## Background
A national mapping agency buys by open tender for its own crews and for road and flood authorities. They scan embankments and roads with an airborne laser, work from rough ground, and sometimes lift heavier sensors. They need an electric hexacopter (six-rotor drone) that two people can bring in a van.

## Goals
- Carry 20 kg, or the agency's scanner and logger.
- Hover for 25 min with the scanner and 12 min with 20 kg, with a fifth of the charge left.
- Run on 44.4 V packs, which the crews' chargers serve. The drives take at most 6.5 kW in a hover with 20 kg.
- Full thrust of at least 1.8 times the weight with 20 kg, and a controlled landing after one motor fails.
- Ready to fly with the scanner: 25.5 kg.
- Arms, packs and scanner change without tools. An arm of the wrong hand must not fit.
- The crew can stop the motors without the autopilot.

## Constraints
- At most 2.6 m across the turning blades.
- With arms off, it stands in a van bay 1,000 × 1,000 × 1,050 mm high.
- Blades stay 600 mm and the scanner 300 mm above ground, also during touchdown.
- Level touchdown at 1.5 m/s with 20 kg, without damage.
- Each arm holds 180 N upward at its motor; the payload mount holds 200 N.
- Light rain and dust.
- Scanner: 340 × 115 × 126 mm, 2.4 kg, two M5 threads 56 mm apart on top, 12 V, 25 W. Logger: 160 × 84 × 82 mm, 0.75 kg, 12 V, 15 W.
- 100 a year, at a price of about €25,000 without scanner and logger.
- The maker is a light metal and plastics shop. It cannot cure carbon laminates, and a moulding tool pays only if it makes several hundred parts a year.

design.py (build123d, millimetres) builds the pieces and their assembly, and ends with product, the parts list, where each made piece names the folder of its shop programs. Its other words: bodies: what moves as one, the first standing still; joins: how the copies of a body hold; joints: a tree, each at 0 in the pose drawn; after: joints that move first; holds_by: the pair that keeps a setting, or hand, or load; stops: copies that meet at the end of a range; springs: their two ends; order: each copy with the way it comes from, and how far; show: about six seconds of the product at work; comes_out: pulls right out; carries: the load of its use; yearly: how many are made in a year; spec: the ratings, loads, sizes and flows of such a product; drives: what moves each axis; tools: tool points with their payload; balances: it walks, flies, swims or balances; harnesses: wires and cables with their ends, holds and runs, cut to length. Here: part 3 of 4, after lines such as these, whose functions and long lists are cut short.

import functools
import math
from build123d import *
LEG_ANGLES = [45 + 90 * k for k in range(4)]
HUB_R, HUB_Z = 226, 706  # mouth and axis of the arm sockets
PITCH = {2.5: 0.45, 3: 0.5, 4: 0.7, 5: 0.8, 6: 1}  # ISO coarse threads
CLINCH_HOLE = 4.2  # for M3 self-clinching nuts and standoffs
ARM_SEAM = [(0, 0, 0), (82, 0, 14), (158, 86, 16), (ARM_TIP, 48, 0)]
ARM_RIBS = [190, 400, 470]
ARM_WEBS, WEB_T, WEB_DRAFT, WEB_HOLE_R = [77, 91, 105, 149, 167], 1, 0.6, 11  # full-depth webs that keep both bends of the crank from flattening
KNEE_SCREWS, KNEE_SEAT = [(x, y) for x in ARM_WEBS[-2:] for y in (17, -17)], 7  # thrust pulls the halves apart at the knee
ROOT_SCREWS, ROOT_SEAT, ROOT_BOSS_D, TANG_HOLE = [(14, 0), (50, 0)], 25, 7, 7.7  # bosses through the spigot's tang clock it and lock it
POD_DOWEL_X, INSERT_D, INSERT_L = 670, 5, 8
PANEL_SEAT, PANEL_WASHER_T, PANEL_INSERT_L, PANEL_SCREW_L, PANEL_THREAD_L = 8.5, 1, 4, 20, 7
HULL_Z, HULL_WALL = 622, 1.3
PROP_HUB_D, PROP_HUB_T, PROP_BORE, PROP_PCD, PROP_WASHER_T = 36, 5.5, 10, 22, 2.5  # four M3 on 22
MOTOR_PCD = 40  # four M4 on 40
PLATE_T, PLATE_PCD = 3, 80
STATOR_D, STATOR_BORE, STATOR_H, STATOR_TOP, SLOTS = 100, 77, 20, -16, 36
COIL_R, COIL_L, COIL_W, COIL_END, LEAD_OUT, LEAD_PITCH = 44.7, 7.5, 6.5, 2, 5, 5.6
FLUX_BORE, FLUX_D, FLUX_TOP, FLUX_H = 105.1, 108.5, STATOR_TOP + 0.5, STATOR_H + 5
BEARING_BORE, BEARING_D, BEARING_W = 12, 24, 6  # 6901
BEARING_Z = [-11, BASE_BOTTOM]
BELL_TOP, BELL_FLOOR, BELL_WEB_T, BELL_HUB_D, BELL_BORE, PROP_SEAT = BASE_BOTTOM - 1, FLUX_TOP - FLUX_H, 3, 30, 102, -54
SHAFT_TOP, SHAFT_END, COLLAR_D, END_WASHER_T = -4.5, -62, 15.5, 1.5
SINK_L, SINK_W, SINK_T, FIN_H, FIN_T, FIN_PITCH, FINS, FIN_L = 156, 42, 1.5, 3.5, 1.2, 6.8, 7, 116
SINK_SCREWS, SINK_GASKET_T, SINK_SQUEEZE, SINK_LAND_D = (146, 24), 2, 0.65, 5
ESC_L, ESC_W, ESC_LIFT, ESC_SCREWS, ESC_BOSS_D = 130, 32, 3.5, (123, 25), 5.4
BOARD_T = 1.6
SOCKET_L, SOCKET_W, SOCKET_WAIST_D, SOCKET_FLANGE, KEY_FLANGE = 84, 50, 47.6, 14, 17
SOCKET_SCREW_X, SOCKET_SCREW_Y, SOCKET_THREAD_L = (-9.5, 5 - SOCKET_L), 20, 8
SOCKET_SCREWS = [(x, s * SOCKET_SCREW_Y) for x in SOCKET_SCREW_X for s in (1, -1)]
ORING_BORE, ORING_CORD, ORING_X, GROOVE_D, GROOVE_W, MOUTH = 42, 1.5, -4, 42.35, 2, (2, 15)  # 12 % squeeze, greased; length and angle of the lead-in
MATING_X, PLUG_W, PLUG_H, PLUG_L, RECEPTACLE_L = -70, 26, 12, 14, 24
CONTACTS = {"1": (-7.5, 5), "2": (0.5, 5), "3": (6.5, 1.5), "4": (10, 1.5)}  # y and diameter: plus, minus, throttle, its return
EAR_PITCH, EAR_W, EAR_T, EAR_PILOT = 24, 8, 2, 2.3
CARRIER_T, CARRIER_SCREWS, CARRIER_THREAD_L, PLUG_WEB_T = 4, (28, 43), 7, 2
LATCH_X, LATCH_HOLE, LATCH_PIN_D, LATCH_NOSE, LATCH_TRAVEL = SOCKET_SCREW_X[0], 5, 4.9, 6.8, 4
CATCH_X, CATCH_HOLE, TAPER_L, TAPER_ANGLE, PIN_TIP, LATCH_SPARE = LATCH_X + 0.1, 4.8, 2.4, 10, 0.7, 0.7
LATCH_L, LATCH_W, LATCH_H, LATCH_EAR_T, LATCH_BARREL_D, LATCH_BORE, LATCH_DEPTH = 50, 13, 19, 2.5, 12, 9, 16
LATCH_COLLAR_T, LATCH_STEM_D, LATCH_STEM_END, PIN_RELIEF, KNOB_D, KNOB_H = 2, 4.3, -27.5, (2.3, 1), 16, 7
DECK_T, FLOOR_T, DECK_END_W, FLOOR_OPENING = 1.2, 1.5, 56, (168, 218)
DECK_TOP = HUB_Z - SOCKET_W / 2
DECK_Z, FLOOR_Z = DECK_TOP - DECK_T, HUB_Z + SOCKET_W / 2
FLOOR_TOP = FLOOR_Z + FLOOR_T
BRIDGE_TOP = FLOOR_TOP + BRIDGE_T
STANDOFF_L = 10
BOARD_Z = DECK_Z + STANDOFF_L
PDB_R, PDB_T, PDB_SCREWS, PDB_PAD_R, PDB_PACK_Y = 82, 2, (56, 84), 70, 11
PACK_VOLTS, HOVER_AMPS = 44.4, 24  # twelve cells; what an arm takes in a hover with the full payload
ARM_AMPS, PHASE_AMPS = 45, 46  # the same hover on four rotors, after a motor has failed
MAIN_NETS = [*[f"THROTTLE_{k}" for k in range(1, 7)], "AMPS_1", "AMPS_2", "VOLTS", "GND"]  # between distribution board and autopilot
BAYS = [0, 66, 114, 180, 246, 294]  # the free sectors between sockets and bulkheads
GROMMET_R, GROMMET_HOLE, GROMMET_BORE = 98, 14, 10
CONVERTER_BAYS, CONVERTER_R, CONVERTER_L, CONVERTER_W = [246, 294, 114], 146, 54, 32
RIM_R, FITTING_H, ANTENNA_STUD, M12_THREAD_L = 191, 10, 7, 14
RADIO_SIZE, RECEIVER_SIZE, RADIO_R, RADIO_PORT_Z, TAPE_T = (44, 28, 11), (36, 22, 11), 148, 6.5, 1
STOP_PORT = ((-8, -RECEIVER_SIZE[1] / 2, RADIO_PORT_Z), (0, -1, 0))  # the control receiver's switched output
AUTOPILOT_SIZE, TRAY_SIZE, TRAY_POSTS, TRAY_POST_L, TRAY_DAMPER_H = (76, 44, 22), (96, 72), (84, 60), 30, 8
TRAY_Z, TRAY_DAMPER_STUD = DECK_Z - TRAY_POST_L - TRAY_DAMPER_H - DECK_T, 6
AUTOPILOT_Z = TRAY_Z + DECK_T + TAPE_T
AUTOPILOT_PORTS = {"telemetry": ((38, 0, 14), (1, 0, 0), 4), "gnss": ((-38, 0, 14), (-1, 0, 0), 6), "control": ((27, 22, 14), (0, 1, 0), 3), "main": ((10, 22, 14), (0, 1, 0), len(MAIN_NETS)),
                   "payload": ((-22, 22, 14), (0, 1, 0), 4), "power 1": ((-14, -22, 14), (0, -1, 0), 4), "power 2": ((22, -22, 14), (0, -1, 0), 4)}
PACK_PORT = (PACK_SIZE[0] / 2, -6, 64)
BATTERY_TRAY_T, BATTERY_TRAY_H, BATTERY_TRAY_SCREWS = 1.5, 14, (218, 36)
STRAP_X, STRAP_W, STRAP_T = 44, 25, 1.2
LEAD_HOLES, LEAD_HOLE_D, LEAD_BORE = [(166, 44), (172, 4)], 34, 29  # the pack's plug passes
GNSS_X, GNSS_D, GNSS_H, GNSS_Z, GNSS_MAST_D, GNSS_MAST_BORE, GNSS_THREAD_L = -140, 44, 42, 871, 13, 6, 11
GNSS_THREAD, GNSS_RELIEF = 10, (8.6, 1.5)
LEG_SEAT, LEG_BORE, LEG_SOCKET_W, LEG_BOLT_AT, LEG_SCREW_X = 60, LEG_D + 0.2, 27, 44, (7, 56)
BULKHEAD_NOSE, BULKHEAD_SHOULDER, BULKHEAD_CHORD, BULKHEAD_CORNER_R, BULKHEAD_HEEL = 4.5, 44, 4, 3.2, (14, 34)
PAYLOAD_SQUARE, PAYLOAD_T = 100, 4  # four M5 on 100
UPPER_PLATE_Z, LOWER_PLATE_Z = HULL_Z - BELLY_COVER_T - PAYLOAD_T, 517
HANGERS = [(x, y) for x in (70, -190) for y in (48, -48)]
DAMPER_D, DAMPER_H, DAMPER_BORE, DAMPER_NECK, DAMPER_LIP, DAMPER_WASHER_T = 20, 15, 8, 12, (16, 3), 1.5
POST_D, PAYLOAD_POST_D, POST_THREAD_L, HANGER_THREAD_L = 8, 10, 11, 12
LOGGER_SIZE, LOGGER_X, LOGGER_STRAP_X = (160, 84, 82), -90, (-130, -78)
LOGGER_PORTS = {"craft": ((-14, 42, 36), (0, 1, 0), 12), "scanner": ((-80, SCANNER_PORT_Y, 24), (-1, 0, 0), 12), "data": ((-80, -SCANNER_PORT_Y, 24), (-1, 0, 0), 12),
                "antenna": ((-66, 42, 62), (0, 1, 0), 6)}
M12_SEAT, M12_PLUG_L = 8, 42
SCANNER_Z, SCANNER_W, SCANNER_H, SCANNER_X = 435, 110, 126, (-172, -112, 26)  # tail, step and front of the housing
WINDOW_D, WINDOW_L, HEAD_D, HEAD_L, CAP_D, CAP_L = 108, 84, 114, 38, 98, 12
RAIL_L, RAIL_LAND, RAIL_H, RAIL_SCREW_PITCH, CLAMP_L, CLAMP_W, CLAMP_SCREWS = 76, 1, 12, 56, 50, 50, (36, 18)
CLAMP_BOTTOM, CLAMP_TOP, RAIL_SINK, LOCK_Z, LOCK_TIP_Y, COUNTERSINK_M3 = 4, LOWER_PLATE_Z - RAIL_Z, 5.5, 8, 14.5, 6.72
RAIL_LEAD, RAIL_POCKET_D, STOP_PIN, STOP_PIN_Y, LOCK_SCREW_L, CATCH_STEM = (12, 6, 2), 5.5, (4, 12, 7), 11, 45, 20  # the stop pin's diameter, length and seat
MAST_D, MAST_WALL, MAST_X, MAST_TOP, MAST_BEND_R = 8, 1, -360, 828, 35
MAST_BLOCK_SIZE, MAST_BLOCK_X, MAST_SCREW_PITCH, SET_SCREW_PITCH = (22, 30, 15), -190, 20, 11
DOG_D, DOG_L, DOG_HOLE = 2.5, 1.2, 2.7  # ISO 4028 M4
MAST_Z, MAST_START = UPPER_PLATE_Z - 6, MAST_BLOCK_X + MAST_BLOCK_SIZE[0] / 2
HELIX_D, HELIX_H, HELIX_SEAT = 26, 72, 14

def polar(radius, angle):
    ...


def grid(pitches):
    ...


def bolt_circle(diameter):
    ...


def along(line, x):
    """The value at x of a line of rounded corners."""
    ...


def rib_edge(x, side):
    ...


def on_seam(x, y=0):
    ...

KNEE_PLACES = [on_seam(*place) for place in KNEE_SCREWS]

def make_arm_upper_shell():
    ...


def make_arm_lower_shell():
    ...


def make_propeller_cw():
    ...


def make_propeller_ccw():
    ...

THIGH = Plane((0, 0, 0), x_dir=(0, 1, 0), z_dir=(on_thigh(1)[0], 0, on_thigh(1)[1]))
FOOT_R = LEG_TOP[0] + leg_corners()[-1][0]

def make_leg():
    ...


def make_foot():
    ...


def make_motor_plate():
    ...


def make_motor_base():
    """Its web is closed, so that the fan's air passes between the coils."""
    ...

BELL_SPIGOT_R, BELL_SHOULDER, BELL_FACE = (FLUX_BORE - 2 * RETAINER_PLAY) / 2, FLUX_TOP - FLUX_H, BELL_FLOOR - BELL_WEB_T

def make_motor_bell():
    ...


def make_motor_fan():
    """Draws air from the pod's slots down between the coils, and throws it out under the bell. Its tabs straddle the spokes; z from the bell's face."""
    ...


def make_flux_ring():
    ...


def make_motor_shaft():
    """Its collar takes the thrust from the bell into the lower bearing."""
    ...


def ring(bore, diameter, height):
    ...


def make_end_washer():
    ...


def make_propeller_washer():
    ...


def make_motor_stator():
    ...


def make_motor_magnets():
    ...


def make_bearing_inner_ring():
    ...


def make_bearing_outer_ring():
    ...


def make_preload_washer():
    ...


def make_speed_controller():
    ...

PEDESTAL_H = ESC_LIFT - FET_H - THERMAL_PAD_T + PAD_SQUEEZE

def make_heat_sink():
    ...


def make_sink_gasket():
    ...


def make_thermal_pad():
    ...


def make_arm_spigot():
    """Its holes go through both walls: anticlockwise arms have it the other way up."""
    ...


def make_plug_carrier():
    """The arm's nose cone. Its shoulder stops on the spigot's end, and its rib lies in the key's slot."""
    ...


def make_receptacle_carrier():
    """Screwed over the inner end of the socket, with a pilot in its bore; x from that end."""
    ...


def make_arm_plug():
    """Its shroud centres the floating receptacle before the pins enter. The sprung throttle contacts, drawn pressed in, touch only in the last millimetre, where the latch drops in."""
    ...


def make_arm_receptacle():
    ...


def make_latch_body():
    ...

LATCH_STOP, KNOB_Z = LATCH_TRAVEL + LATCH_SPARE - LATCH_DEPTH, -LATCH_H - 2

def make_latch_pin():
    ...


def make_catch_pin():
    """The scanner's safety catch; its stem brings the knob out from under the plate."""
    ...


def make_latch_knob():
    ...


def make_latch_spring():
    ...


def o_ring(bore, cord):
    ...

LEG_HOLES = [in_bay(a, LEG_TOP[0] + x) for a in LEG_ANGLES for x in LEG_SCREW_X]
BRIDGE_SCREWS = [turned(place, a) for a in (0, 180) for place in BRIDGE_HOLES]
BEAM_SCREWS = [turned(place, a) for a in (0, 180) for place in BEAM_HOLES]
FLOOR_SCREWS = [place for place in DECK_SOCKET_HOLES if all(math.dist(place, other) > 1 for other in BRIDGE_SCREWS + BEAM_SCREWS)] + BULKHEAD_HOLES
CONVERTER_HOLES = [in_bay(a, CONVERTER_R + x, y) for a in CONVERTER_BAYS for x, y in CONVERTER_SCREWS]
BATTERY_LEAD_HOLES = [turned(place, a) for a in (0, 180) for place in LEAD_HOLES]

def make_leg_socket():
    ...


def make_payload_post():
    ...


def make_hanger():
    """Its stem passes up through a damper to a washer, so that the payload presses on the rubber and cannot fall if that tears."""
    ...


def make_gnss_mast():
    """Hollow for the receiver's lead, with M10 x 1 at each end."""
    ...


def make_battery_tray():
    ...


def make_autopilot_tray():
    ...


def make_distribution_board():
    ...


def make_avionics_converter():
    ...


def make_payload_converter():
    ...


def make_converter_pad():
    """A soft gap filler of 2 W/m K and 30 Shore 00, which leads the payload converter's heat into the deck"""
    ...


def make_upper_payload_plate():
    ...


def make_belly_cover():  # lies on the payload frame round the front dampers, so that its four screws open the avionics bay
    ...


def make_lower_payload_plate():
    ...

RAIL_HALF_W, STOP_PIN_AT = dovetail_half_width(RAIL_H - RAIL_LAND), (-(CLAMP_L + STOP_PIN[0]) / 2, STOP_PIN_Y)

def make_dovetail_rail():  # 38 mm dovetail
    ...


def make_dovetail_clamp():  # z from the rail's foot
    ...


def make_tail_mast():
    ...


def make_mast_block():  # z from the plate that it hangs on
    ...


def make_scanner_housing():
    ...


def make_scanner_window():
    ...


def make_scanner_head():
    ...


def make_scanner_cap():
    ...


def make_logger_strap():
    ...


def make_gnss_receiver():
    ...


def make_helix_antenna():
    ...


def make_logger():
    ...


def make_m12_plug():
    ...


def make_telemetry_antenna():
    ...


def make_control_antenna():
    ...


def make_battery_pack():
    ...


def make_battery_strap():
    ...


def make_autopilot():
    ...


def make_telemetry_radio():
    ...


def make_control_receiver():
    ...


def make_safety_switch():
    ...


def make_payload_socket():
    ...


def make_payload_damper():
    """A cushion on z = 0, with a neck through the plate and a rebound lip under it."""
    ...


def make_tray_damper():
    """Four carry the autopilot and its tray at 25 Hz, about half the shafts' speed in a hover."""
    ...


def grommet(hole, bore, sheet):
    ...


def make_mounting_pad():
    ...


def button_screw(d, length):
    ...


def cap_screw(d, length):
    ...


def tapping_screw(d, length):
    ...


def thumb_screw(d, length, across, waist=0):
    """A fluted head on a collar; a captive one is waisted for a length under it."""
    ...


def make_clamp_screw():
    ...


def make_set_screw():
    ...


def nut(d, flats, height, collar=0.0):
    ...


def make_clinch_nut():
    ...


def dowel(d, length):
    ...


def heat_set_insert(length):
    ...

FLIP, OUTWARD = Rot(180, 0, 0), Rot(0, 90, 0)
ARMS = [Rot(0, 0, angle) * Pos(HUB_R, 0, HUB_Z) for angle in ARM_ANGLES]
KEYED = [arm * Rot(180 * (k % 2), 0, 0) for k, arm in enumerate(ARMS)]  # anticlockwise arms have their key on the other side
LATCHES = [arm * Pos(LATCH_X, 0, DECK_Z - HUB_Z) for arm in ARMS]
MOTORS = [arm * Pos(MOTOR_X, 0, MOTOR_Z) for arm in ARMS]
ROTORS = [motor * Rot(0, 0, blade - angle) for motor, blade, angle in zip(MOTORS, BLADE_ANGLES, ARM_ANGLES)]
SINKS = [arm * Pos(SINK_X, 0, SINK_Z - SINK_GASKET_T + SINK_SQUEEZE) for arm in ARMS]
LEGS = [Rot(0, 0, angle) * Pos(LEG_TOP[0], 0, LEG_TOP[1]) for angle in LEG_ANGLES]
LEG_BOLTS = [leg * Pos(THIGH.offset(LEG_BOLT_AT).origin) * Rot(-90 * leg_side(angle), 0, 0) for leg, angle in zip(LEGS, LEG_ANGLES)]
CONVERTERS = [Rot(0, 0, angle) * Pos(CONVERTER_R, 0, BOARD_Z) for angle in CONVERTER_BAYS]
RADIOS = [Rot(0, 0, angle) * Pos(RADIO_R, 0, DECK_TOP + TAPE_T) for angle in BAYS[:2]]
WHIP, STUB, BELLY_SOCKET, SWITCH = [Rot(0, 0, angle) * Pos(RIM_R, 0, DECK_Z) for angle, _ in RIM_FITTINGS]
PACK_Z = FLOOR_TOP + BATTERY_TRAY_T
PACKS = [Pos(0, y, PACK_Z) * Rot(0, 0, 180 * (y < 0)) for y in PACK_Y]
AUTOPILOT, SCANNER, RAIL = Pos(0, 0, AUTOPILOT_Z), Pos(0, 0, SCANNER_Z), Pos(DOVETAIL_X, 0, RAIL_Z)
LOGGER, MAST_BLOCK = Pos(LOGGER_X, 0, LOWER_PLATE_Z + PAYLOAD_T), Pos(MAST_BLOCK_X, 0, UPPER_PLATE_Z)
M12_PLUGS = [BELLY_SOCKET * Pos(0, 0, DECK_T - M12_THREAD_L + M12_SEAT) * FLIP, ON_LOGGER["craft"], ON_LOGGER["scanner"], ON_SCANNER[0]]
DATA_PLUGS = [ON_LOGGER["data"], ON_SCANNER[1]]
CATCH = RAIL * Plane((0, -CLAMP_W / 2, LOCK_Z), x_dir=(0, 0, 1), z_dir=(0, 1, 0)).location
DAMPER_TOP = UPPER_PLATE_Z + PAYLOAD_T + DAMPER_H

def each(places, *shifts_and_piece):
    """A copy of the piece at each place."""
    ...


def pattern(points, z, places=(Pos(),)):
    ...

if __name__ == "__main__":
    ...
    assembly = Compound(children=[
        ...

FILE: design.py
        *each(ARMS, Pos(-SOCKET_L, 0, 0), make_receptacle_carrier()),  # Receptacle carrier
        *each([arm * Pos(-SOCKET_L - CARRIER_T, y, z) for arm in ARMS for y, z in grid(CARRIER_SCREWS)], OUTWARD, FLIP, button_screw(3, 10)),  # Carrier screw
        *each(ARMS, Pos(MATING_X, 0, 0), make_arm_receptacle()),  # Arm receptacle
        *each([arm * Pos(EAR_T - SOCKET_L, 0, s * EAR_PITCH / 2) for arm in ARMS for s in (1, -1)], OUTWARD, tapping_screw(2.9, 9.5)),  # Receptacle screw
        *each([*LATCHES, CATCH], make_latch_body()),  # Latch body
        *each(LATCHES, Pos(0, 0, -LATCH_SPARE), make_latch_pin()),  # Latch pin
        *each([*LATCHES, CATCH], Pos(0, 0, -LATCH_DEPTH), make_latch_spring()),  # Latch spring
        *each([*LATCHES, CATCH * Pos(0, 0, -CATCH_STEM)], Pos(0, 0, KNOB_Z - LATCH_SPARE), make_latch_knob()),  # Latch knob
        *each(pattern(SOCKET_SCREWS[:2], DECK_Z - HUB_Z - LATCH_EAR_T, ARMS), FLIP, button_screw(4, 10)),  # Latch screw

        *each(KEYED, make_arm_spigot()),  # Arm spigot
        *each(ARMS, Pos(ORING_X, 0, 0), OUTWARD, o_ring(ORING_BORE, ORING_CORD)),  # Arm O-ring
        *each(KEYED, make_plug_carrier()),  # Plug carrier
        *each(ARMS, Pos(MATING_X, 0, 0), make_arm_plug()),  # Arm plug
        *each([arm * Pos(MATING_X, 0, s * EAR_PITCH / 2) for arm in ARMS for s in (1, -1)], OUTWARD, FLIP, tapping_screw(2.9, 9.5)),  # Plug screw
        *each(ARMS, make_arm_upper_shell()),  # Arm upper shell
        *each(ARMS, make_arm_lower_shell()),  # Arm lower shell
        *each(ARMS, Pos(POD_DOWEL_X, 0, along(ARM_SEAM, POD_DOWEL_X) - 6), dowel(3, 12)),  # Pod dowel
        *each([arm * Pos(place) for arm in ARMS for place in KNEE_PLACES], Pos(0, 0, -KNEE_SEAT), FLIP, tapping_screw(3.5, 19)),  # Knee screw
        *each(pattern(ROOT_SCREWS, -ROOT_SEAT, ARMS), FLIP, tapping_screw(3.5, 38)),  # Root screw
        *each(SINKS, make_heat_sink()),  # Heat sink
        *each(SINKS, make_sink_gasket()),  # Sink gasket
        *each(SINKS, Pos(0, 0, PEDESTAL_H), make_thermal_pad()),  # Thermal pad
        *each(SINKS, Pos(0, 0, ESC_LIFT), make_speed_controller()),  # Speed controller
        *each(pattern(grid(ESC_SCREWS), ESC_LIFT + BOARD_T, SINKS), button_screw(2.5, 6)),  # Controller screw
        *each(pattern(grid(SINK_SCREWS), -SINK_T, SINKS), FLIP, tapping_screw(2.9, 9.5)),  # Sink screw

        *each(MOTORS, make_motor_plate()),  # Motor plate
        *each(pattern(bolt_circle(PLATE_PCD), PLATE_T, MOTORS), FLIP, heat_set_insert(INSERT_L)),  # Pod insert
        *each(pattern(bolt_circle(PLATE_PCD), 0, MOTORS), FLIP, button_screw(4, 10)),  # Plate screw
        *each(pattern(bolt_circle(MOTOR_PCD), PLATE_T, MOTORS), cap_screw(4, 10)),  # Motor screw
        *each(MOTORS, make_motor_base()),  # Motor base
        *each(MOTORS, Pos(0, 0, STATOR_TOP), make_motor_stator()),  # Motor stator
        *each([motor * Pos(0, 0, z) for motor in MOTORS for z in BEARING_Z], make_bearing_outer_ring()),  # Bearing outer ring
        *each([rotor * Pos(0, 0, z) for rotor in ROTORS for z in BEARING_Z], make_bearing_inner_ring()),  # Bearing inner ring
        *each(ROTORS, make_motor_shaft()),  # Motor shaft
        *each(ROTORS, make_motor_bell()),  # Motor bell

        *each(ROTORS, Pos(0, 0, BELL_FACE), make_motor_fan()),  # Motor fan
        *each(ROTORS, Pos(0, 0, FLUX_TOP), make_flux_ring()),  # Flux ring
        *each(ROTORS, Pos(0, 0, STATOR_TOP), make_motor_magnets()),  # Motor magnets
        *each(ROTORS, Pos(0, 0, BEARING_Z[0] + BEARING_W), make_preload_washer()),  # Preload washer
        *each(ROTORS, Pos(0, 0, SHAFT_TOP), make_end_washer()),  # End washer
        *each(ROTORS, Pos(0, 0, SHAFT_TOP + END_WASHER_T), button_screw(4, 10)),  # End screw
        *each(ROTORS[0::2], Pos(0, 0, PROP_SEAT - PROP_HUB_T / 2), make_propeller_cw()),  # Propeller CW
        *each(ROTORS[1::2], Pos(0, 0, PROP_SEAT - PROP_HUB_T / 2), make_propeller_ccw()),  # Propeller CCW
        *each(ROTORS, Pos(0, 0, PROP_SEAT - PROP_HUB_T - PROP_WASHER_T), make_propeller_washer()),  # Propeller washer
        *each(pattern(bolt_circle(PROP_PCD), PROP_SEAT - PROP_HUB_T - PROP_WASHER_T, ROTORS), FLIP, cap_screw(3, 16)),  # Propeller screw

        *each(LEGS, make_leg_socket()),  # Leg socket
        *each(pattern(LEG_HOLES, DECK_TOP + BULKHEAD_SHOULDER), cap_screw(5, 55)),  # Leg socket screw
        *each(LEGS, make_leg()),  # Leg
        *each(LEG_BOLTS, Pos(0, 0, LEG_SOCKET_W / 2), cap_screw(4, 35)),  # Leg bolt
        *each(LEG_BOLTS, Pos(0, 0, -LEG_SOCKET_W / 2), FLIP, nut(4, 7, 3.2, 1.8)),  # Leg nut
        *each(pattern([polar(FOOT_R, angle) for angle in LEG_ANGLES], 0), make_foot()),  # Foot

        Pos(0, 0, BOARD_Z) * make_distribution_board(),  # Distribution board-1
        *each(CONVERTERS[:2], make_avionics_converter()),  # Avionics converter
        CONVERTERS[2] * make_payload_converter(),  # Payload converter-1
        CONVERTERS[2] * Pos(0, 0, DECK_TOP - BOARD_Z) * make_converter_pad(),  # Converter pad-1
        *each(pattern(grid(PDB_SCREWS) + CONVERTER_HOLES, DECK_Z), ring(3, CLINCH_HOLE, STANDOFF_L)),  # Standoff
        *each(pattern(grid(PDB_SCREWS), BOARD_Z + PDB_T) + pattern(CONVERTER_HOLES, BOARD_Z + BOARD_T), button_screw(3, 6)),  # Board screw
        *each(pattern([polar(GROMMET_R, angle) for angle in BAYS], DECK_Z), grommet(GROMMET_HOLE, GROMMET_BORE, DECK_T)),  # Deck grommet
        *each(pattern(grid(TRAY_POSTS), DECK_Z - TRAY_POST_L), nut(3, 5.5, TRAY_POST_L)),  # Tray spacer
        *each(pattern(grid(TRAY_POSTS), DECK_TOP), button_screw(3, 6)),  # Spacer screw
        *each(pattern(grid(TRAY_POSTS), TRAY_Z + DECK_T), make_tray_damper()),  # Tray damper
        Pos(0, 0, TRAY_Z) * make_autopilot_tray(),  # Autopilot tray-1
        *each(pattern(grid(TRAY_POSTS), TRAY_Z), FLIP, nut(3, 5.5, 2.4, 1.6)),  # Autopilot tray nut
        *each([AUTOPILOT * Pos(18, 0), AUTOPILOT * Pos(-18, 0), *RADIOS], Pos(0, 0, -TAPE_T), make_mounting_pad()),  # Mounting pad
        AUTOPILOT * make_autopilot(),  # Autopilot-1
        RADIOS[0] * make_telemetry_radio(),  # Telemetry radio-1
        RADIOS[1] * make_control_receiver(),  # Control receiver-1
        WHIP * make_telemetry_antenna(),  # Telemetry antenna-1
        STUB * make_control_antenna(),  # Control antenna-1
        *each([WHIP, STUB], Pos(0, 0, DECK_T), nut(6, 9, 2.5)),  # Antenna nut
        SWITCH * Pos(0, 0, DECK_T) * make_safety_switch(),  # Safety switch-1
        SWITCH * FLIP * nut(8, 11, 2.5),  # Switch nut-1
        BELLY_SOCKET * Pos(0, 0, DECK_T) * make_payload_socket(),  # Payload socket-1
        BELLY_SOCKET * FLIP * nut(12, 15, 3),  # Payload socket nut-1
        Pos(GNSS_X, 0, BRIDGE_TOP) * make_gnss_mast(),  # GNSS mast-1
        Pos(GNSS_X, 0, FLOOR_Z) * FLIP * nut(GNSS_THREAD, 16, 5),  # GNSS mast nut-1
        Pos(GNSS_X, 0, GNSS_Z) * make_gnss_receiver(),  # GNSS receiver-1

        Pos(0, 0, FLOOR_TOP) * make_battery_tray(),  # Battery tray-1
        *each(pattern(grid(BATTERY_TRAY_SCREWS), FLOOR_Z), FLIP, make_clinch_nut()),  # Battery tray nut
        *each(pattern(grid(BATTERY_TRAY_SCREWS), PACK_Z), button_screw(3, 6)),  # Battery tray screw
        *each(pattern(BATTERY_LEAD_HOLES, FLOOR_Z), grommet(LEAD_HOLE_D, LEAD_BORE, FLOOR_T)),  # Floor grommet
        *each(PACKS, make_battery_pack()),  # Battery pack
        *each(pattern([(STRAP_X, 0), (-STRAP_X, 0)], PACK_Z), make_battery_strap()),  # Battery strap

        *each(pattern(grid((PAYLOAD_SQUARE,) * 2), HULL_Z), make_payload_post()),  # Payload post
        *each(pattern(grid((PAYLOAD_SQUARE,) * 2), DECK_TOP + BULKHEAD_NOSE), button_screw(5, 12)),  # Payload post screw
        Pos(0, 0, UPPER_PLATE_Z) * make_upper_payload_plate(),  # Upper payload plate-1
        *each(pattern(grid((PAYLOAD_SQUARE,) * 2), UPPER_PLATE_Z), FLIP, button_screw(5, 12)),  # Payload plate screw
        *each(pattern(HANGERS, UPPER_PLATE_Z + PAYLOAD_T), make_payload_damper()),  # Payload damper
        Pos(0, 0, UPPER_PLATE_Z + PAYLOAD_T) * make_belly_cover(),  # Belly cover-1
        *each(pattern(HANGERS, DAMPER_TOP), ring(5.3, DAMPER_D, DAMPER_WASHER_T)),  # Damper washer
        *each(pattern(HANGERS, DAMPER_TOP + DAMPER_WASHER_T), button_screw(5, 12)),  # Damper screw
        *each(pattern(HANGERS, LOWER_PLATE_Z + PAYLOAD_T), make_hanger()),  # Hanger
        Pos(0, 0, LOWER_PLATE_Z) * make_lower_payload_plate(),  # Lower payload plate-1
        *each(pattern(HANGERS, LOWER_PLATE_Z), FLIP, button_screw(6, 12)),  # Hanger screw
        RAIL * make_dovetail_clamp(),  # Dovetail clamp-1
        *each(pattern(grid(CLAMP_SCREWS), CLAMP_TOP + PAYLOAD_T, [RAIL]), make_clamp_screw()),  # Clamp screw
        RAIL * Pos(0, LOCK_TIP_Y + LOCK_SCREW_L, LOCK_Z) * Rot(-90, 0, 0) * thumb_screw(5, LOCK_SCREW_L, 20),  # Dovetail thumb screw-1
        CATCH * Pos(0, 0, -LATCH_SPARE) * make_catch_pin(),  # Catch pin-1
        *each(pattern([(0, SOCKET_SCREW_Y), (0, -SOCKET_SCREW_Y)], -LATCH_EAR_T, [CATCH]), FLIP, button_screw(4, 8)),  # Catch screw
        RAIL * make_dovetail_rail(),  # Dovetail rail-1
        RAIL * Pos(*STOP_PIN_AT, RAIL_H - STOP_PIN[2]) * dowel(*STOP_PIN[:2]),  # Stop pin-1
        *each(pattern([(RAIL_SCREW_PITCH / 2, 0), (-RAIL_SCREW_PITCH / 2, 0)], RAIL_H - RAIL_SINK, [RAIL]), cap_screw(5, 16)),  # Rail screw
        SCANNER * make_scanner_housing(),  # Scanner housing-1
        SCANNER * Pos(SCANNER_X[2], 0, 0) * OUTWARD * make_scanner_window(),  # Scanner window-1
        SCANNER * Pos(SCANNER_X[2] + WINDOW_L, 0, 0) * OUTWARD * make_scanner_head(),  # Scanner head-1
        SCANNER * Pos(SCANNER_X[2] + WINDOW_L + HEAD_L, 0, 0) * OUTWARD * make_scanner_cap(),  # Scanner cap-1
        LOGGER * make_logger(),  # Logger-1
        *each(pattern([(x, 0) for x in LOGGER_STRAP_X], LOWER_PLATE_Z + PAYLOAD_T), make_logger_strap()),  # Logger strap
        *each(M12_PLUGS, make_m12_plug()),  # M12 plug
        *each(DATA_PLUGS, make_m12_plug()),  # Data plug
        MAST_BLOCK * make_mast_block(),  # Mast block-1
        *each(pattern([(0, MAST_SCREW_PITCH / 2), (0, -MAST_SCREW_PITCH / 2)], PAYLOAD_T, [MAST_BLOCK]), button_screw(4, 10)),  # Mast block screw
        *each(pattern([(SET_SCREW_PITCH / 2, 0), (-SET_SCREW_PITCH / 2, 0)], MAST_Z - UPPER_PLATE_Z - MAST_D / 2 + DOG_L - 6, [MAST_BLOCK]), FLIP, make_set_screw()),  # Set screw
        Pos(MAST_START, 0, MAST_Z) * make_tail_mast(),  # Tail mast-1
        Pos(MAST_X, 0, MAST_TOP - HELIX_SEAT) * make_helix_antenna(),  # Helix antenna-1
    ])


# ================================================================ Parts list, joins and order of assembly
SIX, FOUR = range(1, 7), range(1, 5)
ABOVE, BELOW = [0, 0, 1], [0, 0, -1]
AL, BLACK_AL, YELLOW, BLACK = "aluminium 6061-T6", "#1d1e21 anodised", "#f4f02c paint", "#1b1c1f plastic"
LAMINATE = "PA6-GF30"
SKIN = "ASA"
SPAR = AL
SPRING_AL, SPRING_STEEL = "aluminium 7075-T6", "alloy steel 42CrMo4"


def made(material, finish, *names, **more):
    return {name: {"folder": name.lower().replace(" ", "_"), "material": material, "finish": finish, **more} for name in names}


def standard(size, *names, **more):
    return {name: {"bought": size, **more} for name in names}


def unit(sold_as, material, finish, grams, *threads, **more):
    return {"bought": sold_as, "material": material, "finish": finish, "grams": grams, **({"threads": list(threads)} if threads else {}), **more}


def thread(male, d, pitch, z0, z1, x=0):
    return {"male": male, "d": d, "pitch": pitch, "from": [x, 0, z0], "to": [x, 0, z1]}


def some(piece, count, k=1):
    """The k-th set of so many copies."""
    return [f"{piece}-{(k - 1) * count + i + 1}" for i in range(count)]


def point(place, x=0, y=0, z=0):
    return [round(v, 3) for v in (place * Pos(x, y, z)).position]


def way(place, x=0, y=0, z=0):
    return [round(v, 6) for v in ((place * Pos(x, y, z)).position - place.position).normalized()]


def put(copies, side=None, travel=30, **more):
    return {"put": [copies] if isinstance(copies, str) else copies, **({"from": side, "travel": travel} if side else {}), **more}


def group(name, steps, side, travel, **more):
    """Built aside, then put as one."""
    return [{"group": name, "steps": steps}, put("@" + name, side, travel, **more)]


def propeller_of(k):
    return f"Propeller {'CW' if k % 2 else 'CCW'}-{(k + 1) // 2}"


def arm_body(k):
    single = ["Arm spigot", "Arm O-ring", "Plug carrier", "Arm plug", "Arm upper shell", "Arm lower shell", "Pod dowel", "Heat sink", "Sink gasket", "Thermal pad", "Speed controller", "Motor plate", "Motor base", "Motor stator"]
    screws = ["Knee screw", "Controller screw", "Sink screw", "Pod insert", "Plate screw", "Motor screw"]
    return [*[f"{piece}-{k}" for piece in single], *[copy for piece in screws for copy in some(piece, 4, k)], *[copy for piece in ("Bearing outer ring", "Root screw", "Plug screw") for copy in some(piece, 2, k)]]


def rotor_body(k):
    single = ["Motor shaft", "Motor bell", "Motor fan", "Flux ring", "Motor magnets", "Preload washer", "End washer", "End screw", "Propeller washer"]
    return [*[f"{piece}-{k}" for piece in single], propeller_of(k), *some("Propeller screw", 4, k), *some("Bearing inner ring", 2, k)]


def arm_joins(k):
    bonded = [("Arm upper shell", "Arm lower shell"), ("Arm spigot", "Arm upper shell"), ("Arm spigot", "Arm lower shell"), ("Pod dowel", "Arm upper shell"), ("Plug carrier", "Arm spigot"),
              ("Thermal pad", "Heat sink"), ("Motor stator", "Motor base"), ("Motor magnets", "Flux ring"), ("Flux ring", "Motor bell"), ("Motor fan", "Motor bell")]
    locked = [("End screw", "Motor shaft"), ("Latch knob", "Latch pin")]  # thread locker, which a tool still undoes
    pressed = [("Key pin", "Arm socket"), ("Motor shaft", "Motor bell")]
    return [*[[f"{a}-{k}", f"{b}-{k}", "glue"] for a, b in bonded + locked], *[[f"{a}-{k}", f"{b}-{k}", "press"] for a, b in pressed],
            *[[copy, f"Motor bell-{k}", "glue"] for copy in some("Propeller screw", 4, k)],  # thread locker
            *[[copy, f"Heat sink-{k}", "glue"] for copy in some("Controller screw", 4, k)],  # thread locker, which also seals their through holes
            *[[copy, f"Motor base-{k}", "glue"] for copy in some("Bearing outer ring", 2, k)],  # retaining compound
            *[[copy, f"Arm upper shell-{k}", "press"] for copy in some("Pod insert", 4, k)]]  # knurled, and set hot


def latch_steps(k, place, pin):
    front, back = way(place, z=1), way(place, z=-1)
    return group(f"latch {k}", [put(f"Latch body-{k}"), put(f"Latch spring-{k}", front), put(pin, front, 50), put(f"Latch knob-{k}", back, 12)], back, 20)


def socket_steps(k):
    inward, outward = way(ARMS[k - 1], -1), way(ARMS[k - 1], 1)
    return [*group(f"socket {k}", [put(f"Arm socket-{k}"), put(f"Key pin-{k}", way(KEYED[k - 1], 0, 1), 10),
                                   *group(f"receptacle {k}", [put(f"Receptacle carrier-{k}"), put(f"Arm receptacle-{k}", outward), put(some("Receptacle screw", 2, k), outward)], inward, 30),
                                   put(some("Carrier screw", 4, k), inward)], ABOVE, 60),
            put(some("Deck screw", 2, k), BELOW, 12), *latch_steps(k, LATCHES[k - 1], f"Latch pin-{k}"), put(some("Latch screw", 2, k), BELOW, 30)]


def motor_steps(k):
    # The finished bell is spun on its journal and balanced to G2.5 with epoxy putty inside its rim, which is not drawn
    upper, lower = [[f"Bearing outer ring-{n}", f"Bearing inner ring-{n}"] for n in (2 * k - 1, 2 * k)]
    return [put(f"Motor base-{k}"), put(upper, ABOVE, 20), put(lower, BELOW, 20), put(f"Motor stator-{k}", BELOW),
            *group(f"bell {k}", [put(f"Motor bell-{k}"), put(f"Motor shaft-{k}", ABOVE, 40), put(f"Flux ring-{k}", ABOVE, 40), put(f"Motor magnets-{k}", ABOVE, 40), put(f"Motor fan-{k}", BELOW)], BELOW, 50),
            put(f"Preload washer-{k}", ABOVE, 12), put(f"End washer-{k}", ABOVE, 12), put(f"End screw-{k}", ABOVE, 16)]


def arm_steps(k):
    inward = way(ARMS[k - 1], -1)
    controller = [put(f"Heat sink-{k}"), put(f"Thermal pad-{k}", ABOVE, 10), put(f"Sink gasket-{k}", ABOVE, 10), put(f"Speed controller-{k}", ABOVE), put(some("Controller screw", 4, k), ABOVE)]
    steps = [put(f"Arm upper shell-{k}"), put(some("Pod insert", 4, k), BELOW), put(f"Motor plate-{k}", BELOW), put(some("Plate screw", 4, k), BELOW),
             *group(f"motor {k}", motor_steps(k), BELOW, 40), put(some("Motor screw", 4, k), ABOVE, 40),
             put(f"Arm spigot-{k}", BELOW, 40), put(f"Plug carrier-{k}", inward), put(f"Arm plug-{k}", inward), put(some("Plug screw", 2, k), inward), put(f"Pod dowel-{k}", BELOW),
             put(f"Arm lower shell-{k}", BELOW, 150), put([*some("Knee screw", 4, k), *some("Root screw", 2, k)], BELOW, 70),
             *group(f"controller {k}", controller, BELOW, 45), put(some("Sink screw", 4, k), BELOW, 20), put(f"Arm O-ring-{k}", inward, 90)]
    return [*group(f"arm {k}", steps, way(ARMS[k - 1], 1), 120, aside={f"{piece}-{k}": [0, 0, -LATCH_TRAVEL] for piece in ("Latch pin", "Latch knob")}),
            put(propeller_of(k), BELOW), put(f"Propeller washer-{k}", BELOW, 12), put(some("Propeller screw", 4, k), BELOW)]


def leg_steps(k):
    return [*group(f"leg {k}", [put(f"Leg-{k}"), put(f"Foot-{k}", BELOW, 50)], way(LEGS[k - 1], *THIGH.z_dir), 80),
            put(f"Leg bolt-{k}", way(LEG_BOLTS[k - 1], z=1), 36), put(f"Leg nut-{k}", way(LEG_BOLTS[k - 1], z=-1), 10)]


FRAME_STEPS = [
    put("Avionics deck-1"), put(some("Standoff", 10), BELOW, 12), put(some("Hull nut", 6), ABOVE, 10), put(some("Deck grommet", 6), ABOVE, 10),
    *[step for k in SIX for step in socket_steps(k)],
    put(some("Bulkhead", 4), ABOVE, 60),
    put(some("Leg socket", 4), BELOW), put(some("Leg socket screw", 8), ABOVE, 60), put(some("Payload post", 4), BELOW), put(some("Payload post screw", 4), ABOVE)]
AVIONICS_STEPS = [
    put(some("Tray spacer", 4), BELOW), put(some("Spacer screw", 4), ABOVE), put(some("Tray damper", 4), BELOW),
    *group("autopilot", [put("Autopilot tray-1"), put(some("Mounting pad", 2), ABOVE), put("Autopilot-1", ABOVE)], BELOW, 60), put(some("Autopilot tray nut", 4), BELOW),
    *group("board with its pack leads", [put("Distribution board-1")], ABOVE, 60),
    put("Converter pad-1", ABOVE, 60), put(["Payload converter-1", *some("Avionics converter", 2)], ABOVE, 60), put(some("Board screw", 10), ABOVE, 50),
    put(some("Mounting pad", 2, 2), ABOVE, 60), put(["Telemetry radio-1", "Control receiver-1", "Safety switch-1", "Payload socket-1"], ABOVE, 70),
    put(["Switch nut-1", "Payload socket nut-1", "Telemetry antenna-1", "Control antenna-1"], BELOW), put(some("Antenna nut", 2), ABOVE),
    *group("floor", [put("Battery floor-1"), put(some("Battery tray nut", 4), BELOW), put(some("Floor grommet", 4), ABOVE), put("Battery tray-1", ABOVE), put(some("Battery tray screw", 4), ABOVE),
                     put(some("Post bridge", 2), ABOVE), put([*some("Canopy post", 4), "GNSS mast-1"], ABOVE), put([*some("Canopy post screw", 4), "GNSS mast nut-1"], BELOW), put("GNSS receiver-1", ABOVE)], ABOVE, 60),
    put(some("Side beam", 2), ABOVE), put([*some("Floor screw", len(FLOOR_SCREWS)), *some("Bridge screw", len(BRIDGE_SCREWS)), *some("Beam screw", len(BEAM_SCREWS))], ABOVE),
    put("Hull-1", BELOW, 300), put(some("Hull screw", 6), BELOW)]
CATCH_BODY = ["Catch pin-1", "Latch knob-7"]
PAYLOAD_STEPS = [
    *group("payload frame", [put("Upper payload plate-1"), put(some("Payload damper", 4), ABOVE), put("Belly cover-1", ABOVE), put([*some("Hanger", 4), "Mast block-1"], BELOW),
                             put([*some("Damper washer", 4), *some("Mast block screw", 2)], ABOVE), put(some("Damper screw", 4), ABOVE),
                             put("Tail mast-1", [-1, 0, 0]), put(some("Set screw", 2), BELOW), put("Helix antenna-1", ABOVE)], BELOW, 60),
    put(some("Payload plate screw", 4), BELOW),
    *group("scanner bracket", [put("Lower payload plate-1"), put("Dovetail clamp-1", BELOW), put(some("Clamp screw", 4), ABOVE), *latch_steps(7, CATCH, "Catch pin-1"), put(some("Catch screw", 2), [0, -1, 0], 50),
                               put("Logger-1", ABOVE), put(some("Logger strap", 2), in_place="threaded")], BELOW, 100),
    put(some("Hanger screw", 4), BELOW),
    *group("scanner", [put([f"Scanner {part}-1" for part in ("housing", "window", "head", "cap")]), put("Dovetail rail-1", ABOVE), put([*some("Rail screw", 2), "Stop pin-1"], ABOVE)], [-1, 0, 0], 400,
           aside={copy: [0, -LATCH_TRAVEL, 0] for copy in CATCH_BODY}),
    put("Dovetail thumb screw-1", [0, 1, 0], 50), *[put(f"M12 plug-{k}", way(M12_PLUGS[k - 1], z=1), 15) for k in FOUR], put(some("Data plug", 2), [-1, 0, 0], 15)]
CLOSING_STEPS = [
    *[put(f"Battery pack-{k}", ABOVE, 200) for k in FOUR], put(some("Battery strap", 2), in_place="threaded"),
    # Canopy and panel lift off as one cover. Each thumb screw is run through its insert once, and then hangs in it by its waist.
    *group("cover", [put("Top panel-1"), put(some("Panel insert", 4), ABOVE), put("Panel gasket-1", BELOW), put("Collar O-ring-1", BELOW), put("Canopy-1", BELOW)], ABOVE, 230),
    put(some("Sealing washer", 4), ABOVE), put(some("Panel screw", 4), ABOVE)]


# ================================================================ Wiring
def wire_end(copy, by, place, at, out, row=(0, 1, 0), **more):
    return {"on": copy, "by": by, "at": point(place, *at), "out": way(place, *out), "row": way(place, *row), **more}


def on_board(copy, number, **more):
    return {"board": copy, "ref": f"J{number}", **more}


def led(place, *points):
    return [point(place, *p) for p in points]


def bay(angle):
    return Rot(0, 0, angle) * Pos(0, 0, DECK_TOP)


def pin_to_pin(*wires):
    """From end a to end b; each wire is its net, its size and colour, and its amps."""
    return [[net, f"a.{pin}", f"b.{pin}", size, amps] for pin, (net, size, amps) in enumerate(wires, 1)]


def signals(nets, amps=0.05):
    return [(net, "AWG26 PTFE " + {"+5V": "red", "GND": "black"}.get(net, "white"), amps if net in ("+5V", "GND") else 0.01) for net in nets]


def harness(name, after, a, b, run, cover=None, **more):
    return {"name": name, "after": after, "ends": {"a": a, "b": b}, "runs": [{"via": ["a", *run, "b"], **({"cover": cover} if cover else {})}], **more}


MOTOR_PLUG_AT = (497, 0, 45)  # the pair follows the motor out of the pod's opening
ARM_WIRES = pin_to_pin(("VBAT", "AWG10 silicone red", ARM_AMPS), ("GND", "AWG10 silicone black", ARM_AMPS), *signals(["THROTTLE", "GND"]))


def arm_harnesses(k):
    arm, controller = ARMS[k - 1], f"Speed controller-{k}"
    leads = lambda piece, x, out: wire_end(f"{piece}-{k}", "lead", arm, (x, 0, 0), (out, 0, 0), pins={pin: point(arm, x, y) for pin, (y, _) in CONTACTS.items()})
    dab = lambda x, z, rise=0: {"by": "glue", "on": f"Arm upper shell-{k}", "at": point(arm, x, 0, z), "along": way(arm, 1, 0, rise)}
    in_web = lambda x, above, rise: dab(x, along(ARM_SEAM, x) + above, rise)
    inline = lambda side, mate: {"by": "Powerpole 3", "amps": 55, "body": f"arm {k}", "at": point(arm, *MOTOR_PLUG_AT), "out": way(arm, 0, side), "row": ABOVE, "mates": mate}
    phases = pin_to_pin(*[(f"PHASE_{phase}", f"AWG10 silicone {colour}", PHASE_AMPS) for phase, colour in zip("ABC", ("yellow", "blue", "orange"))])
    return [
        {"name": f"Hub {k}", "after": "Board screw-1", "runs": [["a", FREE["hub"], "b"], {"via": ["c", FREE["throttle"], "b"], "cover": "twisted"}],
         "ends": {"a": on_board("Distribution board-1", 4 + k), "b": leads("Arm receptacle", MATING_X - RECEPTACLE_L, -1), "c": on_board("Distribution board-1", 14 + k, keyed="numbered sleeve")},
         "wires": [[net, pin, *wire[2:]] for net, pin, wire in zip((f"ARM_{k}", "GND", f"THROTTLE_{k}", "GND"), ("a.2", "a.1", "c.1", "c.2"), ARM_WIRES)]},
        harness(f"Arm {k}", f"Arm plug-{k}", leads("Arm plug", MATING_X + PLUG_L, 1), on_board(controller, 1),
                [FREE["spigot"], *led(arm, *[(x, 12, 0) for x, _ in ROOT_SCREWS]), "root", FREE["crank"], *led(arm, *map(on_seam, ARM_WEBS[1:-1])), "knee", FREE["controller"], *led(arm, (220, 14, 92))],
                holds={"root": in_web(ARM_WEBS[0], 4, 0.4), "knee": in_web(ARM_WEBS[-1], 4, 0.3)}, wires=ARM_WIRES),
        harness(f"Phases {k}", f"Arm plug-{k}", on_board(controller, 2), inline(-1, f"Motor {k}.a"),
                [FREE["phases"], *led(arm, (372, 8, 80), (416, 16, 68)), "rib", FREE["pod"]], holds={"rib": dab(ARM_RIBS[2], rib_edge(ARM_RIBS[2], 1) - 6.6)}, wires=phases),
        harness(f"Motor {k}", f"Arm plug-{k}", inline(1, f"Phases {k}.b"), wire_end(f"Motor stator-{k}", "lead", MOTORS[k - 1], (-COIL_R, 0, STATOR_TOP + LEAD_OUT), ABOVE, (0, -1, 0), pitch=LEAD_PITCH),
                [FREE["motor"], *led(arm, (514, 38, 56))], wires=phases)]


def pack_harness(k):
    """Soldered to the distribution board on the bench, while both its sides are free."""
    half, (x, y), (under, over) = bay(180 * (k > 2)), LEAD_HOLES[(k - 1) % 2], FREE["outer pack" if k % 2 else "inner pack"]
    plug = wire_end(f"Battery pack-{k}", "AS150 2", PACKS[k - 1], PACK_PORT, (1, 0, 0), (0, -1, 0), after=f"Battery pack-{k}", keyed="numbered sleeve")
    return harness(f"Pack {k}", "Distribution board-1", on_board("Distribution board-1", k), plug, [under, *led(half, (x - 40, y - 12, 24)), "grommet", over],
                   holds={"grommet": {"by": "glue", "on": f"Floor grommet-{k}", "at": point(half, x + 7, y, SOCKET_W), "along": ABOVE}},
                   wires=pin_to_pin(*[(net, f"AWG8 silicone {colour}", 2 * HOVER_AMPS + 1) for net, colour in ((f"PACKS_{(k + 1) // 2}", "red"), ("GND", "black"))]))


def autopilot_port(name):
    mouth, out, pins = AUTOPILOT_PORTS[name]
    return wire_end("Autopilot-1", f"JST GH {pins}", AUTOPILOT, mouth, out, (-out[1], out[0], 0), keyed="labelled sleeve")


def up_through(angle, side=0):
    """From the hull up through the deck's grommet in a bay."""
    return led(bay(angle), (GROMMET_R - 14, side, -22), (GROMMET_R, side, -8), (GROMMET_R, side, 3))


def in_grommet(angle, side):
    """A dab of silicone holds a lead at one side of the deck's grommet."""
    return {"grommet": {"by": "glue", "on": f"Deck grommet-{BAYS.index(angle) + 1}", "at": point(bay(angle), GROMMET_R, side * (GROMMET_BORE / 2 - 2)), "along": ABOVE}}


def taped_to_post(k, z, clear=1.3):
    """Keeps a lead's weight off the autopilot's soft mounts."""
    x, y = grid((PAYLOAD_SQUARE,) * 2)[k - 1]
    return {"post": {"by": "tape", "on": f"Payload post-{k}", "at": [x - math.copysign(PAYLOAD_POST_D / 2 + clear, x), y, AUTOPILOT_Z + z], "along": [0, math.copysign(1, y), 0]}}


def radio_harnesses(name, copy, k, size, nets, amps):
    place, antenna = RADIOS[k], (WHIP, STUB)[k]
    socket = wire_end(copy, f"JST GH {len(nets)}", place, (-size[0] / 2, 0, RADIO_PORT_Z), (-1, 0, 0))
    return [harness(name, "Antenna nut-1", autopilot_port(name.lower()), socket, [FREE[name.lower()], *up_through(BAYS[k], -2 * k)], "twisted", wires=pin_to_pin(*signals(nets, amps))),
            harness(f"{name} pigtail", "Antenna nut-1", wire_end(f"{name} antenna-1", "lead", antenna, (0, 0, ANTENNA_STUD), ABOVE), wire_end(copy, "U.FL", place, (8, -8, size[2]), ABOVE, exit=way(place, 1)), [FREE["pigtail"]],
                    cables=[{"kind": "coax", "d": 1.13, "from": "a", "to": "b"}])]


def converter_harnesses(k):
    copy, angle = f"Avionics converter-{k}" if k < 3 else "Payload converter-1", CONVERTER_BAYS[k - 1]
    feed = harness(f"Feed {k}", "Board screw-1", on_board("Distribution board-1", 10 + k, keyed="label"), on_board(copy, 1, keyed="label"), [FREE["feed"]], "twisted",
                   wires=pin_to_pin((f"FEED_{k}>FEED", "AWG22 PTFE red", 1.1), ("GND", "AWG22 PTFE black", 1.1)))
    if k < 3:
        return [feed, harness(f"Power {k}", "Board screw-1", autopilot_port(f"power {k}"), on_board(copy, 2),
                              [FREE[f"power {k}"], "post", FREE["power"][0], "grommet", FREE["power"][1], *led(bay(angle), (CONVERTER_R - 20, -4, 28), (CONVERTER_R + 10, -4, 30))], "twisted",
                              holds=taped_to_post(6 - 2 * k, 10) | in_grommet(angle, 1), wires=pin_to_pin(*signals(["+5V", "+5V", "GND", "GND"], 0.8)))]
    belly = wire_end("Payload socket-1", "solder", BELLY_SOCKET, (0, 0, DECK_T + FITTING_H), ABOVE, pins={str(pin + 1): point(BELLY_SOCKET, *polar(3, 45 * pin + 110), DECK_T + FITTING_H) for pin in range(8)})
    return [feed, {"name": "Payload", "after": "Antenna nut-1", "ends": {"a": on_board(copy, 2), "b": belly, "c": autopilot_port("payload")}, "holds": taped_to_post(3, 14) | in_grommet(angle, -1),
                   "runs": [["a", FREE["payload supply"], "b"],
                            {"via": ["c", FREE["payload port"], "post", FREE["payload data"][0], "grommet", FREE["payload data"][1], *led(bay(angle), (CONVERTER_R - 20, -12, 26), (RIM_R - 14, -14, 28)), "b"], "cover": "twisted"}],
                   "wires": [*pin_to_pin(*[(net, "AWG22 PTFE " + ("black" if net == "GND" else "orange"), 1.7) for net in PAYLOAD_NETS[:4]]),
                             *[[net, f"c.{pin}", f"b.{pin + 4}", size, amps] for pin, (net, size, amps) in enumerate(signals(PAYLOAD_NETS[4:]), 1)]]}]


def m12_cable(name, first, sockets, amps):
    ends = [wire_end(copy, "M12 8", M12_PLUGS[k - 1], (0, 0, M12_PLUG_L), ABOVE, drawn=f"M12 plug-{k}", keyed="labelled sleeve") for k, copy in enumerate(sockets, first)]
    crossed = [{"TX": "TX>RX", "RX": "RX>TX"}.get(net, net) for net in PAYLOAD_NETS]
    cores = [[net, str(pin), str(pin), colour, amps if pin < 5 else 0.01] for pin, (net, colour) in enumerate(zip(crossed, "white brown green yellow grey pink blue red".split()), 1)]
    return harness(name, "M12 plug-4", *ends, [FREE[name.lower()]], cables=[{"kind": "8x0.25 screened cable", "d": 5.9, "from": "a", "to": "b", "cores": cores}])


PAYLOAD_NETS = ["+12V", "+12V", "GND", "GND", "TX", "RX", "TRIGGER", "GND"]
FREE = {"hub": 38, "throttle": 76, "spigot": 144, "crank": 130, "controller": 125, "phases": 140, "pod": 82, "motor": 91, "outer pack": (140, 115), "inner pack": (146, 105), "telemetry": 105, "control": 124, "pigtail": 41, "feed": 65,
        "power 1": 45, "power 2": 38, "power": (58, 95), "payload supply": 36, "payload port": 38, "payload data": (60, 130), "logger": 142, "scanner": 176, "main port": 50, "main": 130, "switch": 150, "stop": 100, "data": 176,
        "gnss": 310, "helix": 540}  # free lengths

HARNESSES = [
    *[h for k in SIX for h in arm_harnesses(k)],
    *[pack_harness(k) for k in FOUR],
    *[h for k in (1, 2, 3) for h in converter_harnesses(k)],
    harness("Main", "Board screw-1", autopilot_port("main"), on_board("Distribution board-1", 14), [FREE["main port"], "post", FREE["main"], *up_through(BAYS[1], 2), *led(bay(BAYS[1]), (GROMMET_R - 12, 0, 32))],
            "braid", holds=taped_to_post(1, 8, 2.2), wires=pin_to_pin(*signals(MAIN_NETS))),
    *radio_harnesses("Telemetry", "Telemetry radio-1", 0, RADIO_SIZE, ["+5V", "TX>RX", "RX>TX", "GND"], 0.6),
    *radio_harnesses("Control", "Control receiver-1", 1, RECEIVER_SIZE, ["+5V", "SBUS", "GND"], 0.1),
    harness("Switch", "Antenna nut-1", on_board("Distribution board-1", 21, keyed="label"), wire_end("Safety switch-1", "solder", SWITCH, (0, 0, DECK_T + FITTING_H), ABOVE, pitch=4),
            [FREE["switch"], *led(bay(BAYS[4]), (CONVERTER_R - 30, -20, 26), (RIM_R - 20, -18, 26))], "twisted", wires=pin_to_pin(*signals(["RUN", "GND"]))),
    harness("Stop", "Antenna nut-1", on_board("Distribution board-1", 22, keyed="label"), wire_end("Control receiver-1", "JST GH 2", RADIOS[1], *STOP_PORT, (1, 0, 0)), [FREE["stop"]], "twisted",
            wires=pin_to_pin(*signals(["STOP", "GND"]))),
    harness("GNSS", "@floor", {**autopilot_port("gnss"), "fitted_in_place": True}, wire_end("GNSS receiver-1", "lead", Pos(GNSS_X, 0, GNSS_Z), (0, 0, GNSS_THREAD_L + 2), BELOW, pitch=0.5),
            [FREE["gnss"], *up_through(BAYS[3]), [GNSS_X + 14, 6, HUB_Z - 10], [GNSS_X, 0, FLOOR_Z - 14], [GNSS_X, 0, FLOOR_Z + 20]],
            cables=[{"kind": "6x0.08 screened cable", "d": 3, "from": "a", "to": "b", "cores": [[net, str(pin), str(pin), colour, 0.2] for pin, (net, colour) in enumerate(
                zip(["+5V", "TX", "RX", "SCL", "SDA", "GND"], "red white yellow green blue black".split()), 1)]}]),
    m12_cable("Logger", 1, ["Payload socket-1", "Logger-1"], 1.7),
    m12_cable("Scanner", 3, ["Logger-1", "Scanner housing-1"], 1.1),
    harness("Scanner data", "Data plug-2", *[wire_end(copy, "M12 8", DATA_PLUGS[k], (0, 0, M12_PLUG_L), ABOVE, drawn=f"Data plug-{k + 1}", keyed="X-coded") for k, copy in enumerate(("Logger-1", "Scanner housing-1"))],
            [FREE["data"]], cables=[{"kind": "Cat6", "d": 6, "from": "a", "to": "b"}]),
    harness("Helix", "M12 plug-4", wire_end("Helix antenna-1", "lead", Pos(), (MAST_X, 0, MAST_TOP), BELOW),
            wire_end("Logger-1", "SMA", LOGGER * Pos(0, M12_SEAT), *LOGGER_PORTS["antenna"][:2], (1, 0, 0), fitted_in_place=True),
            [FREE["helix"], *led(Pos(MAST_X, 0, MAST_Z), (0, 0, MAST_BEND_R), (10.3, 0, 10.3), (MAST_BEND_R, 0, 0)), *led(Pos(MAST_START, 0, MAST_Z), (4, 0, 0), (26, 26, 0), (26, 70, 0), (24, 86, -14))], "sleeve",
            cables=[{"kind": "coax", "d": 1.8, "from": "a", "to": "b"}])]

SCANNER_UNIT = "survey laser scanner with inertial unit, 12 V 25 W"
MOTOR_SET = "frameless outrunner motor, stator 100 x 20, 36 slots 42 poles, 140 rpm/V, 50 V 3.6 kW"
PROPELLER = "carbon propeller 29.5 x 9.2 inch, {}, balanced to G6.3, 5500 rpm"
product = {
    "name": "Heavy-lift survey hexacopter",
    "yearly": 100,
    "pieces": {
        **made(SKIN, YELLOW, "Canopy"),
        **made(SKIN, BLACK, "Hull"),
        **made(LAMINATE, YELLOW, "Arm upper shell"),
        **made(LAMINATE, BLACK, "Arm lower shell"),
        **made("PA12", BLACK, "Top panel", "Battery tray", "Plug carrier", "Receptacle carrier", "Motor fan"),
        **made(SPAR, BLACK_AL, "Avionics deck", "Battery floor", "Tail mast", "GNSS mast"),
        **made(SPRING_AL, BLACK_AL, "Upper payload plate", "Lower payload plate"),
        **made(SPRING_STEEL, "black paint", "Leg"),
        **made(AL, BLACK_AL, "Arm socket", "Arm spigot", "Latch body", "Heat sink", "Motor plate", "Motor base", "Motor bell", "Propeller washer", "Leg socket",
               "Bulkhead", "Post bridge", "Side beam", "Belly cover", "Autopilot tray", "Canopy post", "Payload post", "Hanger", "Dovetail clamp", "Dovetail rail", "Mast block"),
        **made(AL, BLACK_AL, "Latch knob", threads=[thread(False, 3, PITCH[3], 0, -KNOB_H)]),
        **made("stainless steel 303", "stainless steel", "Motor shaft", "End washer"),
        **made("stainless steel 303", "stainless steel", "Latch pin", threads=[thread(True, 3, PITCH[3], KNOB_Z - PIN_RELIEF[1], LATCH_STEM_END)]),
        **made("stainless steel 303", "stainless steel", "Catch pin", threads=[thread(True, 3, PITCH[3], KNOB_Z - CATCH_STEM - PIN_RELIEF[1], LATCH_STEM_END - CATCH_STEM)]),
        **made("stainless steel 304", "stainless steel", "Latch spring"),
        **made("mild steel S235", "black paint", "Flux ring"),
        **made("rubber EPDM", "black rubber", "Foot"),
        **made("rubber", "grey rubber", "Thermal pad"),  # a filled, self-adhesive acrylic elastomer
        **made("foam", "black foam", "Panel gasket", "Sink gasket"),
        **made("FR4", "green plastic", "Speed controller", "Distribution board", "Avionics converter", "Payload converter"),
        **made("rubber", "grey rubber", "Converter pad"),  # filled like the thermal pad
        **standard("ISO7380 M2.5x6", "Controller screw"),
        **standard("ISO7380 M3x6", "Hull screw", "Board screw", "Spacer screw", "Battery tray screw"),
        **standard("ISO7380 M3x10", "Carrier screw"),
        **standard("ISO7380 M4x8", "Floor screw", "Deck screw", "Catch screw"),
        **standard("ISO7380 M4x10", "Latch screw", "Plate screw", "End screw", "Mast block screw", "Beam screw"),
        **standard("ISO7380 M4x12", "Bridge screw", "Canopy post screw"),
        **standard("ISO7380 M5x12", "Payload plate screw", "Payload post screw", "Damper screw"),
        **standard("ISO7380 M6x12", "Hanger screw"),
        **standard("ISO4762 M3x16", "Propeller screw"),
        **standard("ISO4762 M4x10", "Motor screw"),
        **standard("ISO4762 M4x35", "Leg bolt"),
        **standard("ISO4762 M5x16", "Rail screw"),
        **standard("ISO4762 M5x55", "Leg socket screw"),
        **standard("ISO10642 M3x10", "Clamp screw"),
        "Set screw": unit("dog-point set screw M4x6 to ISO 4028", "stainless steel 303", "stainless steel", 0.4, thread(True, 4, PITCH[4], 0, DOG_L - 6)),
        **standard("TAPPING 2.9x9.5", "Sink screw", "Plug screw", "Receptacle screw"),
        **standard("TAPPING 3.5x19", "Knee screw"),
        **standard("TAPPING 3.5x38", "Root screw"),
        **standard("ISO10511 M3", "Autopilot tray nut"),
        **standard("ISO10511 M4", "Leg nut"),
        **standard("ISO4035 M10x1", "GNSS mast nut"),
        **standard("CLINCH M3", "Hull nut", "Battery tray nut"),
        **standard("STANDOFF M3x10", "Standoff"),
        **standard("INSERT M4x8", "Pod insert"),
        **standard("INSERT M4x4", "Panel insert"),
        **standard("ISO2338 3x6", "Key pin"),
        **standard("ISO2338 3x12", "Pod dowel"),
        **standard("ISO2338 4x12", "Stop pin"),
        **standard("ORING 42x1.5", "Arm O-ring"),
        **standard("ORING 44x3", "Collar O-ring"),
        **standard("BEARING 6901", "Bearing inner ring", "Bearing outer ring"),  # sealed; the balls that hold ring to ring are left out
        "Motor stator": unit(MOTOR_SET, "copper", "copper", 382),
        "Motor magnets": unit(MOTOR_SET, "steel", "nickel", 77),
        "Propeller CW": unit(PROPELLER.format("clockwise"), "carbon fibre", BLACK, 97),
        "Propeller CCW": unit(PROPELLER.format("anticlockwise"), "carbon fibre", BLACK, 97),
        "Preload washer": unit("wave washer 12.2 x 15.5, free height 1.2, 25 N at 0.5", "spring steel", "stainless steel", 0.2),
        "Sealing washer": unit("nylon sealing washer 4.3 x 12 x 1", "PA6", BLACK, 0.1),
        "Panel screw": unit("captive thumb screw M4x20, plastic head 16", "stainless steel 303", BLACK, 4, thread(True, 4, PITCH[4], PANEL_THREAD_L - PANEL_SCREW_L, -PANEL_SCREW_L)),
        "Dovetail thumb screw": unit("thumb screw M5x45 with locking patch, plastic head 20", "stainless steel 303", BLACK, 9, thread(True, 5, PITCH[5], 0, -LOCK_SCREW_L)),
        "Tray spacer": unit("hexagon spacer M3x30, tapped through", AL, "aluminium", 1.6, thread(False, 3, PITCH[3], 0, TRAY_POST_L)),
        "Tray damper": unit("silicone gel bobbin mount 8 x 8, M3, 0.6 N/mm", "silicone", "black rubber", 1.2, thread(True, 3, PITCH[3], 0, -TRAY_DAMPER_STUD), thread(True, 3, PITCH[3], TRAY_DAMPER_H, TRAY_DAMPER_H + TRAY_DAMPER_STUD)),
        "Payload damper": unit("rubber grommet mount 20 x 15, hole 12, bore 8, 40 Shore A, 26 N/mm", "rubber NR", "black rubber", 5),
        "Damper washer": unit("large washer 5.3 x 20 x 1.5", "stainless steel 304", "blackened steel", 3.4),
        "Deck grommet": unit("rubber grommet, hole 14, bore 10", "rubber", "black rubber", 0.7),
        "Floor grommet": unit("rubber grommet, hole 34, bore 29", "rubber", "black rubber", 2),
        "Arm plug": unit("blind-mate plug with crimped leads, 2 x 90 A and 2 sprung signal contacts, 100 V", "PA6", BLACK, 13),
        "Arm receptacle": unit("blind-mate receptacle with crimped leads, floating 0.6 in its flange, 2 x 90 A and 2 signal pads, 100 V", "PA6", BLACK, 14),
        "Battery pack": unit("lithium polymer battery 12S 44.4 V 11 Ah, 15C, with protection, thermistor and AS150 anti-spark socket", "ABS", "dark grey plastic", 2500),
        "Battery strap": unit("hook-and-loop strap 25 x 800", "fabric", "black fabric", 14),
        "Logger strap": unit("hook-and-loop strap 25 x 400", "fabric", "#e8d23c fabric", 7),
        "Autopilot": unit("autopilot with three inertial sensors and barometer, 5 V 2.5 W", AL, "orange paint", 75),
        "Mounting pad": unit("double-sided foam tape 32 x 20 x 1", "foam", "grey foam", 0.4),
        "Telemetry radio": unit("telemetry radio 900 MHz, 5 V 3 W", AL, BLACK_AL, 20),
        "Control receiver": unit("control receiver 2.4 GHz with one switched output, 5 V 0.5 W", "ABS", BLACK, 10),
        "GNSS receiver": unit("RTK satellite receiver with helical antenna and compass, 5 V 1 W", "ASA", BLACK, 50, thread(False, GNSS_THREAD, 1, 0, GNSS_THREAD_L + 2)),
        "Telemetry antenna": unit("whip antenna 900 MHz with pigtail", "TPU", BLACK, 22, thread(True, 6, 0.75, 0, ANTENNA_STUD)),
        "Control antenna": unit("whip antenna 2.4 GHz with pigtail", "TPU", BLACK, 10, thread(True, 6, 0.75, 0, ANTENNA_STUD)),
